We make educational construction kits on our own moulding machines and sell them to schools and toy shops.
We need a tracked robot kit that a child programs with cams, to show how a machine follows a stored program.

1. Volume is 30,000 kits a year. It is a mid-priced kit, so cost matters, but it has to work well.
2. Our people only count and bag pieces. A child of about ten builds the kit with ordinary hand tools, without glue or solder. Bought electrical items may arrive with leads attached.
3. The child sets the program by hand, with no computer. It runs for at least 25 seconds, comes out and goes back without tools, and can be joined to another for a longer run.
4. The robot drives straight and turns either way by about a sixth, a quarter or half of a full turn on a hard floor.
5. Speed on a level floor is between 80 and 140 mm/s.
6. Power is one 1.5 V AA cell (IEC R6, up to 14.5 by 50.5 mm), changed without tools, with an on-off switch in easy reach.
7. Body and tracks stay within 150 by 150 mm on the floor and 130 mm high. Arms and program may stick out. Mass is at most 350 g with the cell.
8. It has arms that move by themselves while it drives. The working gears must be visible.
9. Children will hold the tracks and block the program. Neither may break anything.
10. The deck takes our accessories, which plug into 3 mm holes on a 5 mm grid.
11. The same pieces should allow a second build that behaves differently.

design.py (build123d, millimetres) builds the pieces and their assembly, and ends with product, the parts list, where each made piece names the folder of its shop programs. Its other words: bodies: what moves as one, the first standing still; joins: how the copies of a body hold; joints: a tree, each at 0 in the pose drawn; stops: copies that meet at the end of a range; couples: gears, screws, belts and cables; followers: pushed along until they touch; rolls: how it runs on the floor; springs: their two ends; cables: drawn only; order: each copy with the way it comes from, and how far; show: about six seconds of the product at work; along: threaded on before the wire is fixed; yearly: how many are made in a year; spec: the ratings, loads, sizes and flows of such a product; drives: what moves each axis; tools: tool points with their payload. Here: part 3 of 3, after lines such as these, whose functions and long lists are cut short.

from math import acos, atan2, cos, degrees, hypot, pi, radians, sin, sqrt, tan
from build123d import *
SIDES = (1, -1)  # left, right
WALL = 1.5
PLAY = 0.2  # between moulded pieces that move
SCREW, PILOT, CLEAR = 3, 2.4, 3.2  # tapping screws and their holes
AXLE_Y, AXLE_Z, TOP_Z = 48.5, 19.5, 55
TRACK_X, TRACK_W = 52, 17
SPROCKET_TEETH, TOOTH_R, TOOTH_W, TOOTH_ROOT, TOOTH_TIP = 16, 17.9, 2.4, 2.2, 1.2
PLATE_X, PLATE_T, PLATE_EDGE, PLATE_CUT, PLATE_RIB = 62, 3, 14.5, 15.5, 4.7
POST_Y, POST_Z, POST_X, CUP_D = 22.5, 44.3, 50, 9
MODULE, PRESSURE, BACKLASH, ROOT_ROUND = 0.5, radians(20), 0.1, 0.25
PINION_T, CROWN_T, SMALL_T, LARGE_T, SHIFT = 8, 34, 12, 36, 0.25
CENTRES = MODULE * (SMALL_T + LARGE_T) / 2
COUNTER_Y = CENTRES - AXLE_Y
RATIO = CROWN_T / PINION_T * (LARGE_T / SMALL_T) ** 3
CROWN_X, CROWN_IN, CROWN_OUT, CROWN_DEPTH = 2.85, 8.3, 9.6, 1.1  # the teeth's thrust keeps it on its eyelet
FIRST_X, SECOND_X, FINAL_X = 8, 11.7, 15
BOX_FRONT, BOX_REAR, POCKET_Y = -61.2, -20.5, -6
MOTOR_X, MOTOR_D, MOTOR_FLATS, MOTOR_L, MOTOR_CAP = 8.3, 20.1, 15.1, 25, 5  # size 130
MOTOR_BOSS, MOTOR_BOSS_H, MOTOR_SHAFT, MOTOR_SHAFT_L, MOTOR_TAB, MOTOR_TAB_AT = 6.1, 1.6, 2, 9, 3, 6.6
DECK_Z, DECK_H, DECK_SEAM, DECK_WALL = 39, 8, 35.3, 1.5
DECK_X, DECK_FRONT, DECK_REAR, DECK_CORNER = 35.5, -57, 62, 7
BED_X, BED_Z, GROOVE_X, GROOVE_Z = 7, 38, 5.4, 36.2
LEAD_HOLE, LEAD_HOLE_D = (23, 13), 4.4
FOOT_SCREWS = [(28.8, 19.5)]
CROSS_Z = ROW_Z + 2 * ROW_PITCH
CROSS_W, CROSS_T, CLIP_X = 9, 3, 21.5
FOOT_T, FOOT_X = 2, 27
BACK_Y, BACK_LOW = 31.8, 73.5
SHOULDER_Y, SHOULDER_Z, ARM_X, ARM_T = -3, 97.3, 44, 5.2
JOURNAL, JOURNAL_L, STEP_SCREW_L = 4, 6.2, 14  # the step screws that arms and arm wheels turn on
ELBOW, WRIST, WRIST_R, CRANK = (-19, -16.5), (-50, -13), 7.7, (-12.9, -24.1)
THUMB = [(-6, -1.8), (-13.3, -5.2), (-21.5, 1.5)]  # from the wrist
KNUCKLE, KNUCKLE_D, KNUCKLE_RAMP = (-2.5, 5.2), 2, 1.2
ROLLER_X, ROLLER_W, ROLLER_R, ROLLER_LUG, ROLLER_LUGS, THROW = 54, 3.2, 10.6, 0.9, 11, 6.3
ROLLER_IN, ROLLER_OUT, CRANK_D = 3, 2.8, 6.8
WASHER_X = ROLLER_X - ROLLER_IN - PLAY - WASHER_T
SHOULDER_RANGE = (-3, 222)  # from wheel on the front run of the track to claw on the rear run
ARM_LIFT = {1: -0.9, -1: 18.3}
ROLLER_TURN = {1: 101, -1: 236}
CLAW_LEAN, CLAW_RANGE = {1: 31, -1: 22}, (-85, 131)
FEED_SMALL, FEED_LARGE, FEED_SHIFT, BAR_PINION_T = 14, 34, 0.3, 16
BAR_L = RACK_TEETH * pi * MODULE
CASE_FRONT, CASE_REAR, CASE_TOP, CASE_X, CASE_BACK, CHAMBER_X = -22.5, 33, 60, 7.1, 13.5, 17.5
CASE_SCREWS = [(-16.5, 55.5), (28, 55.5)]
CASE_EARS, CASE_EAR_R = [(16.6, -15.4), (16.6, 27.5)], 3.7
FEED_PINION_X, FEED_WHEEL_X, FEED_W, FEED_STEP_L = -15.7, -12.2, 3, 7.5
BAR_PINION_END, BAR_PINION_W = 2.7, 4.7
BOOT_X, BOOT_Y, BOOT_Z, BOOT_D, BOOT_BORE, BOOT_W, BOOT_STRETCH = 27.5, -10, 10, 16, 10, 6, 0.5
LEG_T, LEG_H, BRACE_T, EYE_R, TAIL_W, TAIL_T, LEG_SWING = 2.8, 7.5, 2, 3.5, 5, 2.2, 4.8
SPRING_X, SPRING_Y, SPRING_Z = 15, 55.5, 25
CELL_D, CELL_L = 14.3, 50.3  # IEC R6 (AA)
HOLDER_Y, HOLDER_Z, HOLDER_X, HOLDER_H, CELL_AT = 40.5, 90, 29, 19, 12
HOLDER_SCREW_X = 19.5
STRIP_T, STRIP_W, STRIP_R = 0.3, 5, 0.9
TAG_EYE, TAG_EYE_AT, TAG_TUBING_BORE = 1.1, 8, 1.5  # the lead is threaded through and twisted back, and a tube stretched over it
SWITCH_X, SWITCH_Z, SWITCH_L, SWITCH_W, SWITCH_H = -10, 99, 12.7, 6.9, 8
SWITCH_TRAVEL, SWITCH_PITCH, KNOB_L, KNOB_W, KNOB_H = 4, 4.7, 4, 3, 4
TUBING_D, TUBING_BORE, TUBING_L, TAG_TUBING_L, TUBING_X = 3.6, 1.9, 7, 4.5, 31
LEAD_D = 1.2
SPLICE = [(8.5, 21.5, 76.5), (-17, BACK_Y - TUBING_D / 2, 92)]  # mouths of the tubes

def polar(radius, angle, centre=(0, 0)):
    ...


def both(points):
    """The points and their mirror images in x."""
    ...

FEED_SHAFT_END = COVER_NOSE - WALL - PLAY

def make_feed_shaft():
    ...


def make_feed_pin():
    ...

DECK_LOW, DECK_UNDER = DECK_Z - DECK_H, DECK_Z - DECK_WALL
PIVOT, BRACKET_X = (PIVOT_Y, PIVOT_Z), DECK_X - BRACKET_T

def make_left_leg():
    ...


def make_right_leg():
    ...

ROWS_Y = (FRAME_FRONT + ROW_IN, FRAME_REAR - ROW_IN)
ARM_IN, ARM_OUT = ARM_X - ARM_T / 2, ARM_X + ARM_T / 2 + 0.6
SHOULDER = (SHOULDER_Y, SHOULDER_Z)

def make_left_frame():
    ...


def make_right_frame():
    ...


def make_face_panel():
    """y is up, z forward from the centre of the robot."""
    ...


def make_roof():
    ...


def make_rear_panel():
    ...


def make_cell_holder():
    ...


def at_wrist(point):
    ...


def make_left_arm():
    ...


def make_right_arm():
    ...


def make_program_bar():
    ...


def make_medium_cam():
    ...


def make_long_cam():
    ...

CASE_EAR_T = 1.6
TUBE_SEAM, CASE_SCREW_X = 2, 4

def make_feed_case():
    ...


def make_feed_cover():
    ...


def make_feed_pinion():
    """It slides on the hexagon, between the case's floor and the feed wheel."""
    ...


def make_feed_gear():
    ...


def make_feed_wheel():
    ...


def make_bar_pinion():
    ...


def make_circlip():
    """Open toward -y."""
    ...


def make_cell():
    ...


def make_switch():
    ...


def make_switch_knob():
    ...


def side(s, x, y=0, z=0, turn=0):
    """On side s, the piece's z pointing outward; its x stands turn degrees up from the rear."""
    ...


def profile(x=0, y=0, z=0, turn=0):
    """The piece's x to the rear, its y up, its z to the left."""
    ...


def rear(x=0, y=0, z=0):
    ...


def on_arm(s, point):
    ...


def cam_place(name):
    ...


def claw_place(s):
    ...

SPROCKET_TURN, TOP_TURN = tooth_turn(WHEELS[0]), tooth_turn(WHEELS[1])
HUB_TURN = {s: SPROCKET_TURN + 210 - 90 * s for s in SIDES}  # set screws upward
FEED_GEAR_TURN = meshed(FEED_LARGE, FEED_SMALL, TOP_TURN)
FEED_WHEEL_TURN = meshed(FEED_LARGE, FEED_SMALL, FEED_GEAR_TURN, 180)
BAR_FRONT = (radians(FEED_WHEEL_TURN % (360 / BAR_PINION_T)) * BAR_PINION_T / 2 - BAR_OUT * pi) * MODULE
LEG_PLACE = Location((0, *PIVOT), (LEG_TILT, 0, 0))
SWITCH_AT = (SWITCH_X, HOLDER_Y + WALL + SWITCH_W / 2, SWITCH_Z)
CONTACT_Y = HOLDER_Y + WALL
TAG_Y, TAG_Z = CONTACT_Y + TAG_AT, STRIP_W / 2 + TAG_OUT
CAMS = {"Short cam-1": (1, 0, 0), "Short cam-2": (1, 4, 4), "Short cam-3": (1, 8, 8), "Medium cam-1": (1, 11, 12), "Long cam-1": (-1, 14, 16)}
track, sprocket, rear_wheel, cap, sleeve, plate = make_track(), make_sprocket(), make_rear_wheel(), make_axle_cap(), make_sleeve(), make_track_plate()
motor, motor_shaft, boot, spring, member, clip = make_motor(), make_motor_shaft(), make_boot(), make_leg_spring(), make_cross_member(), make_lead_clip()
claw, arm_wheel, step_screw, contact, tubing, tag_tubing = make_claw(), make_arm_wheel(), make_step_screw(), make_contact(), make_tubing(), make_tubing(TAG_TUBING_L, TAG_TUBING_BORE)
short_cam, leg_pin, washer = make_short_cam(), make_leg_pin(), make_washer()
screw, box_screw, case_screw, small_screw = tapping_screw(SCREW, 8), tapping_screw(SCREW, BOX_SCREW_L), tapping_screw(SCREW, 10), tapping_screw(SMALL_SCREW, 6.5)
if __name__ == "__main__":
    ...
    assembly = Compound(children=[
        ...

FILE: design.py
        *[profile(s * TRACK_X) * track for s in SIDES],  # Track
        *[side(s, PLATE_X - PLATE_T, turn=90 - 90 * s) * plate for s in SIDES],  # Track plate
        *[side(s, POST_X + WALL, y, z) * screw for s in SIDES for y, z in both([(POST_Y, POST_Z)])],  # Screw
        LEG_PLACE * make_left_leg(),  # Left leg-1
        LEG_PLACE * make_right_leg(),  # Right leg-1
        *[side(-s, -DECK_X, *PIVOT) * leg_pin for s in SIDES],  # Leg pin
        *[side(s, BOOT_X, BOOT_Y, BOOT_Z) * boot for s in SIDES],  # Boot
        *[Location((s * SPRING_X, SPRING_Y, SPRING_Z)) * spring for s in SIDES],  # Leg spring
        profile() * make_feed_case(),  # Feed case-1
        profile() * make_feed_cover(),  # Feed cover-1
        *[profile(CASE_SCREW_X, y, z) * case_screw for y, z in CASE_SCREWS],  # Case screw
        *[Location((x, y, DECK_Z + CASE_EAR_T)) * screw for x, y in both(CASE_EARS)],  # Screw
        side(-1, -FEED_SHAFT_END, 0, TOP_Z, TOP_TURN) * make_feed_shaft(),  # Feed shaft-1
        profile(BAR_PINION_END + 0.15, 0, TOP_Z) * make_circlip(),  # Circlip-1
        profile(FEED_PINION_X, 0, TOP_Z, TOP_TURN) * make_feed_pinion(),  # Feed pinion-1
        profile(-CHAMBER_X - 1, CENTRES, TOP_Z) * make_feed_pin(),  # Feed pin-1
        profile(FEED_PINION_X, CENTRES, TOP_Z, FEED_GEAR_TURN) * make_feed_gear(),  # Feed gear-1
        profile(FEED_WHEEL_X, 0, TOP_Z, FEED_WHEEL_TURN) * make_feed_wheel(),  # Feed wheel-1
        profile(FEED_WHEEL_X, 0, TOP_Z, FEED_WHEEL_TURN) * make_bar_pinion(),  # Bar pinion-1
        Location((0, BAR_FRONT, BED_Z)) * make_program_bar(),  # Program bar-1
        *[cam_place(name) * short_cam for name in CAMS if name.startswith("Short")],  # Short cam
        cam_place("Medium cam-1") * make_medium_cam(),  # Medium cam-1
        cam_place("Long cam-1") * make_long_cam(),  # Long cam-1
        profile() * make_left_frame(),  # Left frame-1
        profile() * make_right_frame(),  # Right frame-1
        *[Location((x, y, DECK_Z + FOOT_T)) * screw for x, y in both(FOOT_SCREWS)],  # Screw
        Location((0, ROWS_Y[0], CROSS_Z)) * member,  # Cross member-1
        Location((0, ROWS_Y[1], CROSS_Z), (180, 0, 0)) * member,  # Cross member-2
        *[Location((s * CLIP_X, ROWS_Y[0], CROSS_Z), (90, 0, 0)) * clip for s in SIDES],  # Lead clip
        Plane.XZ.location * make_face_panel(),  # Face panel-1
        rear() * make_rear_panel(),  # Rear panel-1
        Location() * make_roof(),  # Roof-1
        rear(0, HOLDER_Y, HOLDER_Z) * make_cell_holder(),  # Cell holder-1
        *[rear(s * CELL_L / 2, CONTACT_Y, HOLDER_Z) * Rot(0, 0, 90 + 90 * s) * contact for s in SIDES],  # Contact
        *[rear(s * HOLDER_SCREW_X, CONTACT_Y + STRIP_T, HOLDER_Z) * small_screw for s in SIDES],  # Small screw
        side(-1, -CELL_L / 2, HOLDER_Y + CELL_AT, HOLDER_Z) * make_cell(),  # Cell-1
        Location(SWITCH_AT) * make_switch(),  # Switch-1
        Location(SWITCH_AT) * make_switch_knob(),  # Switch knob-1
        *[side(s, TUBING_X, TAG_Y, HOLDER_Z - s * TAG_Z) * tag_tubing for s in SIDES],  # Tag tubing
        *[Location(at) * Pos(0, 0, -TUBING_L) * tubing for at in SPLICE],  # Tubing
        profile(ARM_X, *SHOULDER, -ARM_LIFT[1]) * make_left_arm(),  # Left arm-1
        profile(-ARM_X, *SHOULDER, -ARM_LIFT[-1]) * make_right_arm(),  # Right arm-1
        *[claw_place(s) * claw for s in SIDES],  # Claw
        *[side(s, ROLLER_X, *on_arm(s, CRANK), ROLLER_TURN[s]) * arm_wheel for s in SIDES],  # Arm wheel
        *[side(s, WASHER_X, *on_arm(s, CRANK)) * washer for s in SIDES],  # Washer
        *[side(s, ARM_OUT + PLAY, *SHOULDER) * step_screw for s in SIDES],  # Step screw
        *[side(s, ROLLER_X + ROLLER_OUT + PLAY, *on_arm(s, CRANK)) * step_screw for s in SIDES],  # Step screw
    ])


def made(name, material, finish, **more):
    return name, {"folder": name.lower().replace(" ", "_"), "material": material, "finish": finish, **more}


def copies(name, *numbers):
    return [f"{name}-{n}" for n in numbers]


def hinge(name, at, on="frame", axis=(1, 0, 0), **more):
    return {"name": name, "type": "hinge", "on": on, "moves": name, "at": list(at), "axis": list(axis), **more}


BLUE, GREY, ORANGE, YELLOW, ROYAL = "#0f8fdc plastic", "#d4d5da plastic", "#f4680f plastic", "#f2c614 plastic", "#2a3cc4 plastic"
ACETAL, SHAFT_STEEL, PIN_STEEL = "acetal (POM)", "free-cutting steel 11SMnPb30", "cold-heading steel C10C"
MOTOR_NAME, SWITCH_NAME = "small brushed DC motor 130, 1.5 V, 8500 rpm", "slide switch SPDT, 12.7 x 6.9, 4 mm travel, lever 4"

pieces = dict([
    *[made(n, "ABS", GREY) for n in ("Deck", "Face panel", "Rear panel", "Roof")],
    *[made(n, "PC", "clear") for n in ("Feed case", "Feed cover")],
    *[made(n, "ABS", BLUE) for n in ("Left frame", "Right frame", "Cross member", "Lead clip", "Track plate", "Sleeve", "Left arm", "Right arm", "Arm wheel", "Left leg", "Right leg", "Program bar")],
    made("Claw", "ABS", BLUE, flexible=True),
    *[made(n, "ABS", ORANGE) for n in ("Sprocket", "Top wheel", "Rear wheel", "Axle cap")],
    *[made(n, "PC", "clear") for n in ("Gearbox centre", "Gearbox left", "Gearbox right")],
    *[made(n, ACETAL, YELLOW) for n in ("Crown gear", "Final gear", "Collar")],
    *[made(n, ACETAL, ROYAL) for n in ("Stepped gear", "Feed pinion", "Feed gear")],
    *[made(n, ACETAL, BLUE) for n in ("Feed wheel", "Short cam", "Medium cam", "Long cam")],
    made("Bar pinion", ACETAL, "#3f9c98 plastic"),
    made("Pinion", ACETAL, "#a855c8 plastic"),
    made("Cell holder", "ABS", "#f1efe6 plastic"),
    made("Track", "TPE", "#262626 rubber"),
    made("Boot", "TPE", "#3a3434 rubber"),
    *[made(n, SHAFT_STEEL, "nickel") for n in ("Drive shaft", "Feed shaft")],
    *[made(n, PIN_STEEL, "nickel") for n in ("Countershaft", "Feed pin", "Stub axle", "Rear axle", "Leg pin")],
    made("Hub", "brass C360", "brass"),
    made("Eyelet", "brass C260", "brass"),
    made("Spacer", "brass C260", "brass"),
    made("Contact", "phosphor bronze", "nickel", flexible=True),
    made("Leg spring", "stainless steel 304", "stainless steel"),
    ("Motor", {"bought": MOTOR_NAME, "material": "steel", "finish": "zinc steel", "grams": 16.6}),
    ("Motor shaft", {"bought": MOTOR_NAME, "material": "steel", "finish": "steel", "grams": 0.27}),
    ("Switch", {"bought": SWITCH_NAME, "material": "zinc steel", "finish": "zinc steel", "grams": 1.54}),
    ("Switch knob", {"bought": SWITCH_NAME, "material": "pom", "finish": "black plastic", "grams": 0.3}),
    ("Cell", {"bought": "CELL AA", "grams": 23}),
    ("Tubing", {"bought": "rubber insulating tube 1.9 x 3.6 x 7", "material": "rubber", "finish": "black rubber", "grams": 0.06}),
    ("Tag tubing", {"bought": "rubber insulating tube 1.5 x 3.6 x 4.5", "material": "rubber", "finish": "black rubber", "grams": 0.04}),
    ("Screw", {"bought": "TAPPING 3x8"}),
    ("Step screw", {"bought": "tapping step screw 3 x 14, shoulder 4 x 6.2", "material": "steel", "finish": "blackened steel", "grams": 1.3,
                    "threads": [{"male": True, "d": SCREW, "pitch": -1.06, "from": [0, 0, -JOURNAL_L], "to": [0, 0, -STEP_SCREW_L]}]}),
    ("Case screw", {"bought": "TAPPING 3x10"}),
    ("Gearbox screw", {"bought": "TAPPING 3x18"}),
    ("Small screw", {"bought": "TAPPING 2.2x6.5"}),
    ("Set screw", {"bought": "ISO4026 M3x3"}),
    ("Washer", {"bought": "ISO7089 M3"}),
    ("Circlip", {"bought": "DIN6799 2.3"}),
])

bodies, joints, joins, couples, followers, stops, springs, drives = {"frame": ["Deck-1"]}, [], [], [], [], [], [], []
for s, n, hand in ((1, 1, "left"), (-1, 2, "right")):
    drive, arm, leg, track_copy = f"{hand} track", f"{hand.title()} arm-1", f"{hand.title()} leg-1", f"Track-{n}"
    bodies |= {
        drive: [f"{p}-{n}" for p in ("Drive shaft", "Hub", "Set screw", "Final gear", "Sprocket")] + copies("Sleeve", 3 * n - 2, 3 * n - 1, 3 * n),
        f"{hand} second gear": [f"Stepped gear-{n + 2}"],
        f"{hand} first gear": [f"Stepped gear-{n}"],
        f"{hand} crown": [f"Crown gear-{n}"],
        f"{hand} rotor": [f"Motor shaft-{n}", f"Pinion-{n}"],
        f"{hand} rear wheel": [f"Rear wheel-{n}"],
        f"{hand} top wheel": ["Top wheel-1", "Stub axle-1"] if s > 0 else ["Sprocket-3", "Feed shaft-1", "Feed pinion-1", "Circlip-1"],
        f"{hand} leg": [leg, f"Boot-{n}"],
        f"{hand} shoulder": [arm, f"Washer-{n}", f"Step screw-{n + 2}"],
        f"{hand} arm wheel": [f"Arm wheel-{n}"],
        f"{hand} claw": [f"Claw-{n}"],
    }
    joints += [
        hinge(drive, (s * TRACK_X, -AXLE_Y, AXLE_Z)),
        hinge(f"{hand} second gear", (s * SECOND_X, COUNTER_Y, AXLE_Z)),
        hinge(f"{hand} first gear", (s * FIRST_X, -AXLE_Y, AXLE_Z)),
        hinge(f"{hand} crown", (s * CROWN_X, COUNTER_Y, AXLE_Z)),
        hinge(f"{hand} rotor", (s * MOTOR_X, BOX_REAR, AXLE_Z), axis=(0, s, 0)),
        hinge(f"{hand} rear wheel", (s * TRACK_X, AXLE_Y, AXLE_Z)),
        hinge(f"{hand} top wheel", (s * TRACK_X, 0, TOP_Z)),
        hinge(f"{hand} leg", (s * SPRING_X, *PIVOT), range=[0, LEG_SWING], lifted=True),  # the leg itself lifts that side off the floor
        hinge(f"{hand} shoulder", (s * ARM_X, *SHOULDER), axis=(-1, 0, 0), range=[end - ARM_LIFT[s] for end in SHOULDER_RANGE]),
        hinge(f"{hand} arm wheel", (s * ROLLER_X, *on_arm(s, CRANK)), on=f"{hand} shoulder"),
        hinge(f"{hand} claw", (s * ARM_X, *on_arm(s, at_wrist(KNUCKLE))), on=f"{hand} shoulder", range=[end - CLAW_LEAN[s] for end in CLAW_RANGE], holds_by=[f"Claw-{n}", arm]),
    ]
    couples += [
        {"follows": f"{hand} second gear", "drive": drive, "ratio": -LARGE_T / SMALL_T, "between": [f"Stepped gear-{n + 2}", f"Final gear-{n}"]},
        {"follows": f"{hand} first gear", "drive": f"{hand} second gear", "ratio": -LARGE_T / SMALL_T, "between": [f"Stepped gear-{n}", f"Stepped gear-{n + 2}"]},
        {"follows": f"{hand} crown", "drive": f"{hand} first gear", "ratio": -LARGE_T / SMALL_T, "between": [f"Crown gear-{n}", f"Stepped gear-{n}"]},
        {"follows": f"{hand} rotor", "drive": f"{hand} crown", "ratio": CROWN_T / PINION_T, "between": [f"Pinion-{n}", f"Crown gear-{n}"]},
        {"follows": f"{hand} rear wheel", "drive": drive, "between": [f"Rear wheel-{n}", f"Sprocket-{n}"], "belt": track_copy},
        {"follows": f"{hand} top wheel", "drive": drive, "between": [bodies[f"{hand} top wheel"][0], f"Sprocket-{n}"], "belt": track_copy},
        {"follows": f"{hand} arm wheel", "drive": drive, "ratio": -SPROCKET_TEETH / ROLLER_LUGS, "between": [f"Arm wheel-{n}", f"Sprocket-{n}"], "belt": track_copy, "crossed": True},
    ]
    followers += [
        {"joint": f"{hand} shoulder", "between": [f"Arm wheel-{n}", track_copy], "toward": -1},
        {"joint": f"{hand} leg", "between": [leg, *[c for c, (lane, *_) in CAMS.items() if lane == s]], "toward": -1},
    ]
    stops += [{"joint": f"{hand} leg", "at": 0, "between": [leg, "Deck-1"]}]
    stops += [{"joint": f"{hand} claw", "at": end - CLAW_LEAN[s], "between": [f"Claw-{n}", arm]} for end in CLAW_RANGE]
    springs += [{"copy": f"Leg spring-{n}", "from": [f"{hand} leg", [s * SPRING_X, SPRING_Y, SPRING_Z]], "to": ["frame", [s * SPRING_X, SPRING_Y, DECK_UNDER]]}]
    # 0.5 mN m at 7000 rpm and 2.5 mN m stalled, through four stages that pass 75%
    drives += [{"joint": drive, "by": [f"Motor-{n}", f"Motor shaft-{n}"], "rated": round(0.0005 * RATIO * 0.75, 3), "peak": round(0.0025 * RATIO * 0.75, 3), "speed": round(7000 * 6 / RATIO)}]
    joins += [
        [f"Pinion-{n}", f"Motor shaft-{n}", "press"], [f"Sprocket-{n}", f"Drive shaft-{n}", "press"], [f"Axle cap-{n}", "Rear axle-1", "press"],
        [f"Leg pin-{n}", "Deck-1", "press"], [f"Boot-{n}", leg, "press"], [f"Lead clip-{n}", "Cross member-1", "press"], [f"Motor-{n}", f"Gearbox {hand}-1", "snap"], [f"Claw-{n}", arm, "snap"],
        ["Roof-1", f"{hand.title()} frame-1", "snap"], [f"Tag tubing-{n}", f"Contact-{n}", "press"],
        *[[c, f"{hand.title()} frame-1", "press"] for c in copies("Cross member", 1, 2)],
    ]

bodies |= {"feed gear": ["Feed gear-1"], "bar pinion": ["Feed wheel-1", "Bar pinion-1"], "program bar": ["Program bar-1", *CAMS], "switch": ["Switch knob-1"]}
joints += [
    hinge("feed gear", (FEED_PINION_X, CENTRES, TOP_Z)),
    hinge("bar pinion", (0, 0, TOP_Z)),
    {"name": "program bar", "type": "slide", "on": "frame", "moves": "program bar", "at": [0, 0, BED_Z], "axis": [0, 1, 0], "range": [-BAR_L - BAR_FRONT, -BAR_FRONT], "comes_out": True},
    {"name": "switch", "type": "slide", "on": "frame", "moves": "switch", "at": [*SWITCH_AT[:2], SWITCH_Z + SWITCH_H], "axis": [1, 0, 0], "range": [0, SWITCH_TRAVEL]},
]
couples += [
    {"follows": "feed gear", "drive": "right top wheel", "ratio": -FEED_SMALL / FEED_LARGE, "between": ["Feed gear-1", "Feed pinion-1"]},
    {"follows": "bar pinion", "drive": "feed gear", "ratio": -FEED_SMALL / FEED_LARGE, "between": ["Feed wheel-1", "Feed gear-1"]},
    {"follows": "program bar", "drive": "bar pinion", "ratio": pi * MODULE * BAR_PINION_T / 360, "between": ["Program bar-1", "Bar pinion-1"]},
]
joins += [
    ["Sprocket-3", "Feed shaft-1", "press"], ["Top wheel-1", "Stub axle-1", "press"],
    ["Circlip-1", "Feed shaft-1", "snap"], ["Tubing-2", "Rear panel-1", "clamp"], ["Switch-1", "Cell holder-1", "snap"], ["Cell-1", "Cell holder-1", "snap"], *[[c, "Program bar-1", "snap"] for c in CAMS],
]


def lead(colour, *points):
    """A stranded lead of 0.3 mm2 through the points."""
    ends = zip(points[:1] + points, points[1:] + points[-1:])
    return {"d": LEAD_D, "finish": f"{colour} plastic", "through": [["frame", list(p), list((Vector(b) - Vector(a)).normalized())] for p, (a, b) in zip(points, ends)]}


def motor_lead(s, upper):
    """From a motor's terminal up through the deck."""
    y, z = BOX_REAR + MOTOR_L + MOTOR_TAB, AXLE_Z + (MOTOR_TAB_AT if upper else -MOTOR_TAB_AT)
    x, hole_y = s * LEAD_HOLE[0], LEAD_HOLE[1] + (-0.7 if upper else 0.7)
    bow = [(x - s * 7, hole_y, z + 1), (x - s * 1.5, hole_y, DECK_LOW)] if upper else [(x - s * 7, hole_y, z + 3.5), (x - s * 1.5, hole_y, DECK_LOW - 6)]
    return (s * MOTOR_X, y - 0.5, z), (s * (MOTOR_X + 2.5), y + 3, z + 0.3), *bow, (x, hole_y, DECK_UNDER - 0.5), (x, hole_y, DECK_Z + 2.5)


def from_tag(s):
    """From the eye of a contact's tag, round the holder's end and over the rear panel's rib."""
    z = HOLDER_Z - s * TAG_Z
    return (s * (CELL_L / 2 + TAG_EYE_AT), TAG_Y, z), (s * (TUBING_X - 0.2), TAG_Y - 0.8, z), (s * (HOLDER_X + 1.1), TAG_Y - 4, z), (s * (HOLDER_X + 0.3), HOLDER_Y - 1.5, z + 2), (s * (HOLDER_X - 3.5), GAP_Y - 0.5, (z + HOLDER_Z + 11) / 2), (s * HOLDER_SCREW_X, GAP_Y, HOLDER_Z + 9)


def into_splice(n, dx, dy):
    """Three leads are twisted together, and a tube is stretched over them."""
    x, y, z = SPLICE[n]
    return (x + 2 * dx, y + 2 * dy - 0.5, z + 3.5), (x + dx, y + dy, z), (x + dx, y + dy, z - TUBING_L / 2), (x, y, z - TUBING_L + 1)


PIN_AT = [(SWITCH_X + k * SWITCH_PITCH, SWITCH_AT[1], SWITCH_Z - 3) for k in (0, 1)]
GAP_Y, PORT_Z = (BACK_Y + WALL + HOLDER_Y) / 2, HOLDER_Z + 5.4
cables = [
    lead("yellow", *motor_lead(-1, True), (-27.5, 11, 52), (-29.5, 10, 61), (-26, 10, 70), (-18.5, 10, 77), (-7, 10, 82), (4, 10, 87), (11, 13, 89.5), (12.5, 18, 87), *into_splice(0, 0.35, -0.3)),
    lead("yellow", *motor_lead(1, False), (19.5, 11, 51), (13, 10, 60), (3, 10, 72), (-5, 10, 83), (-3, 12, 92), (6, 17, 94), (11.5, 21, 88), *into_splice(0, 0.35, 0.3)),
    lead("#1c3f8f", *motor_lead(-1, False), (-26.5, 14.5, 51), (-30, 13, 62), (-30, 12, 74), (-28.5, 12, 86), (-25.5, 16, 98), (-21.5, 23, 102), (-18.5, 27.5, 99.5), *into_splice(1, -0.35, -0.3)),
    lead("#1c3f8f", *motor_lead(1, True), (21.5, 8, 49), (14, -1, 60.5), (5, -2, 68), (-1, -2, 75), (-2.5, -1, 84), (-5, 6, 97), (-12, 19.5, 102.5), (-15.5, 26, 100), *into_splice(1, 0.35, -0.3)),
    lead("red", *from_tag(-1), (PIN_AT[0][0] - 3, GAP_Y + 0.5, PORT_Z + 1.5), (PIN_AT[0][0] - 0.5, HOLDER_Y + 0.7, PORT_Z), PIN_AT[0]),
    lead("red", PIN_AT[1], (PIN_AT[1][0] - 0.5, HOLDER_Y, PORT_Z), (PIN_AT[1][0], BACK_Y, PORT_Z), (-1, 26, 94), (5.5, 22.5, 87), *into_splice(0, -0.35, 0)),
    lead("black", *from_tag(1), (3, GAP_Y, PORT_Z + 2.5), (-5, BACK_Y + 0.7, PORT_Z + 2), (-9.5, 29.5, 99.3), (-14.2, 29.5, 99.3), *into_splice(1, 0, 0.35)),
]


def put(*names, way=(0, 0, 1), travel=30, **more):
    return {"put": list(names), "from": list(way), "travel": travel, **more}


def group(name, first, *steps):
    return {"group": name, "steps": [{"put": first}, *steps]}


LEFT, RIGHT, FRONT, REAR, BELOW = (1, 0, 0), (-1, 0, 0), (0, -1, 0), (0, 1, 0), (0, 0, -1)
gearbox, legs, outside = [], [], []
for s, n, hand in ((1, 1, "left"), (-1, 2, "right")):
    out, inward = (s, 0, 0), (-s, 0, 0)
    gearbox += [
        put(*copies("Eyelet", 2 * n - 1, 2 * n), way=out, travel=15),
        put(f"Drive shaft-{n}", f"Countershaft-{n}", way=out, travel=15),
        *[put(c, way=out, travel=55) for c in (f"Crown gear-{n}", f"Spacer-{n}", f"Stepped gear-{n}", f"Stepped gear-{n + 2}", f"Final gear-{n}", f"Hub-{n}", f"Collar-{n}")],
        put(f"Set screw-{n}", way=(0, *polar(1, HUB_TURN[s] + 90 * s)), travel=12),
        group(f"{hand} housing", [f"Gearbox {hand}-1"], put(*copies("Eyelet", 2 * n + 3, 2 * n + 4), way=inward, travel=15)),
        put(f"@{hand} housing", way=out, travel=50),
        put(*copies("Gearbox screw", 3 * n - 2, 3 * n - 1, 3 * n), way=out),
        group(f"{hand} motor", [f"Motor-{n}", f"Motor shaft-{n}"], put(f"Pinion-{n}", way=FRONT, travel=8)),
        put(f"@{hand} motor", way=REAR, travel=40),
    ]
    legs += [  # one hand holds the leg in its saddles, the other pushes its pin home
        group(f"{hand} leg", [f"{hand.title()} leg-1"], put(f"Boot-{n}", way=inward, travel=8)),
        put(f"@{hand} leg", way=BELOW),
        put(f"Leg pin-{n}", way=out, travel=40),
    ]
    outside += [
        *[put(c, way=out) for c in copies("Sleeve", 3 * n - 2, 3 * n - 1, 3 * n)],
        put(f"Sprocket-{n}", way=out),
        {"put": [f"Track-{n}"], "in_place": "wound"},  # the loop is stretched over the wheels
        put(f"Track plate-{n}", way=out, travel=20),
        put(*copies("Screw", 2 * n + 1, 2 * n + 2), way=out, travel=20),
        group(f"{hand} arm", [f"{hand.title()} arm-1"], put(f"Claw-{n}", travel=10), *[put(c, way=out, travel=10) for c in (f"Washer-{n}", f"Arm wheel-{n}", f"Step screw-{n + 2}")]),
        put(f"@{hand} arm", way=out, travel=25),
        put(f"Step screw-{n}", way=out, travel=10),
    ]

order = [
    {"put": ["Deck-1"]},
    put(*copies("Leg spring", 1, 2), way=BELOW),
    *legs,
    group("gearbox", ["Gearbox centre-1"], *gearbox),
    put("@gearbox", way=BELOW),
    put(*copies("Screw", 1, 2), way=BELOW),
    group("rear axle", ["Rear axle-1"], put("Rear wheel-1", way=LEFT), put("Axle cap-1", way=LEFT, travel=8)),
    put("@rear axle", way=LEFT, travel=105),
    put("Rear wheel-2", way=RIGHT),
    put("Axle cap-2", way=RIGHT, travel=8),  # pressed against the first cap
    group("feed", ["Feed case-1"], put("Feed shaft-1", way=RIGHT, travel=40), put("Feed pinion-1", way=LEFT), put("Feed pin-1", way=LEFT), put("Feed gear-1", way=LEFT),
          group("bar pinion", ["Bar pinion-1"], put("Feed wheel-1", way=RIGHT, travel=6)), put("@bar pinion", way=LEFT), put("Circlip-1", travel=8),
          put("Feed cover-1", way=LEFT), put(*copies("Case screw", 1, 2), way=LEFT, travel=15)),
    put("@feed"),
    put(*copies("Screw", 7, 8, 9, 10)),
    put("Right frame-1", way=RIGHT),
    put("Screw-12"),
    put("Sprocket-3", way=RIGHT),
    put("Cross member-1", "Cross member-2", "Face panel-1", "Rear panel-1", way=LEFT, travel=10),
    group("left side", ["Left frame-1"], put("Stub axle-1", way=RIGHT), put("Top wheel-1", way=LEFT)),  # the axle's head is backed while its wheel is pressed on
    put("@left side", way=LEFT, travel=15),
    put("Screw-11"),
    put(*copies("Lead clip", 1, 2), travel=7),
    put("Cell holder-1", way=REAR, travel=10),
    put(*copies("Contact", 1, 2), way=REAR, travel=20),
    put(*copies("Small screw", 1, 2), way=REAR, travel=20),
    put("Switch-1", "Switch knob-1", way=REAR, travel=20),
    put("Tag tubing-1", way=LEFT, travel=10),
    put("Tag tubing-2", way=RIGHT, travel=10),
    put(*copies("Tubing", 1, 2)),  # each is stretched over its twisted leads, and Tubing-1 hangs on them with no other join
    put("Roof-1", travel=15),
    *outside,
    put("Cell-1", way=REAR, travel=20),
    group("program", ["Program bar-1"], put(*CAMS, way=BELOW, travel=12)),
    put("@program", way=FRONT, travel=130),
]

product = {
    "name": "Cam-programmed tracked robot kit",
    "yearly": 30000,
    "pieces": pieces,
    "bodies": bodies,
    "joins": joins,
    "joints": joints,
    "stops": stops,
    "couples": couples,
    "followers": followers,
    "springs": springs,
    "drives": drives,
    "tools": [{"on": f"{hand} arm-1", "at": [s * ARM_X, *on_arm(s, at_wrist(THUMB[-1]))], "payload_kg": 0} for s, hand in zip(SIDES, ("Left", "Right"))],
    "rolls": {"along": [0, -1, 0], "wheels": [["left track", "Sprocket-1"], ["right track", "Sprocket-2"]]},
    "cables": cables,
    "order": order,
    "show": [{"move": {"switch": SWITCH_TRAVEL}, "seconds": 0.5}, {"move": {"roll": 880}, "seconds": 8, "steady": True}],
    "spec": {"size": [128, None, None], "grams": 270, "volts": 1.5},  # the mass is an estimate
}
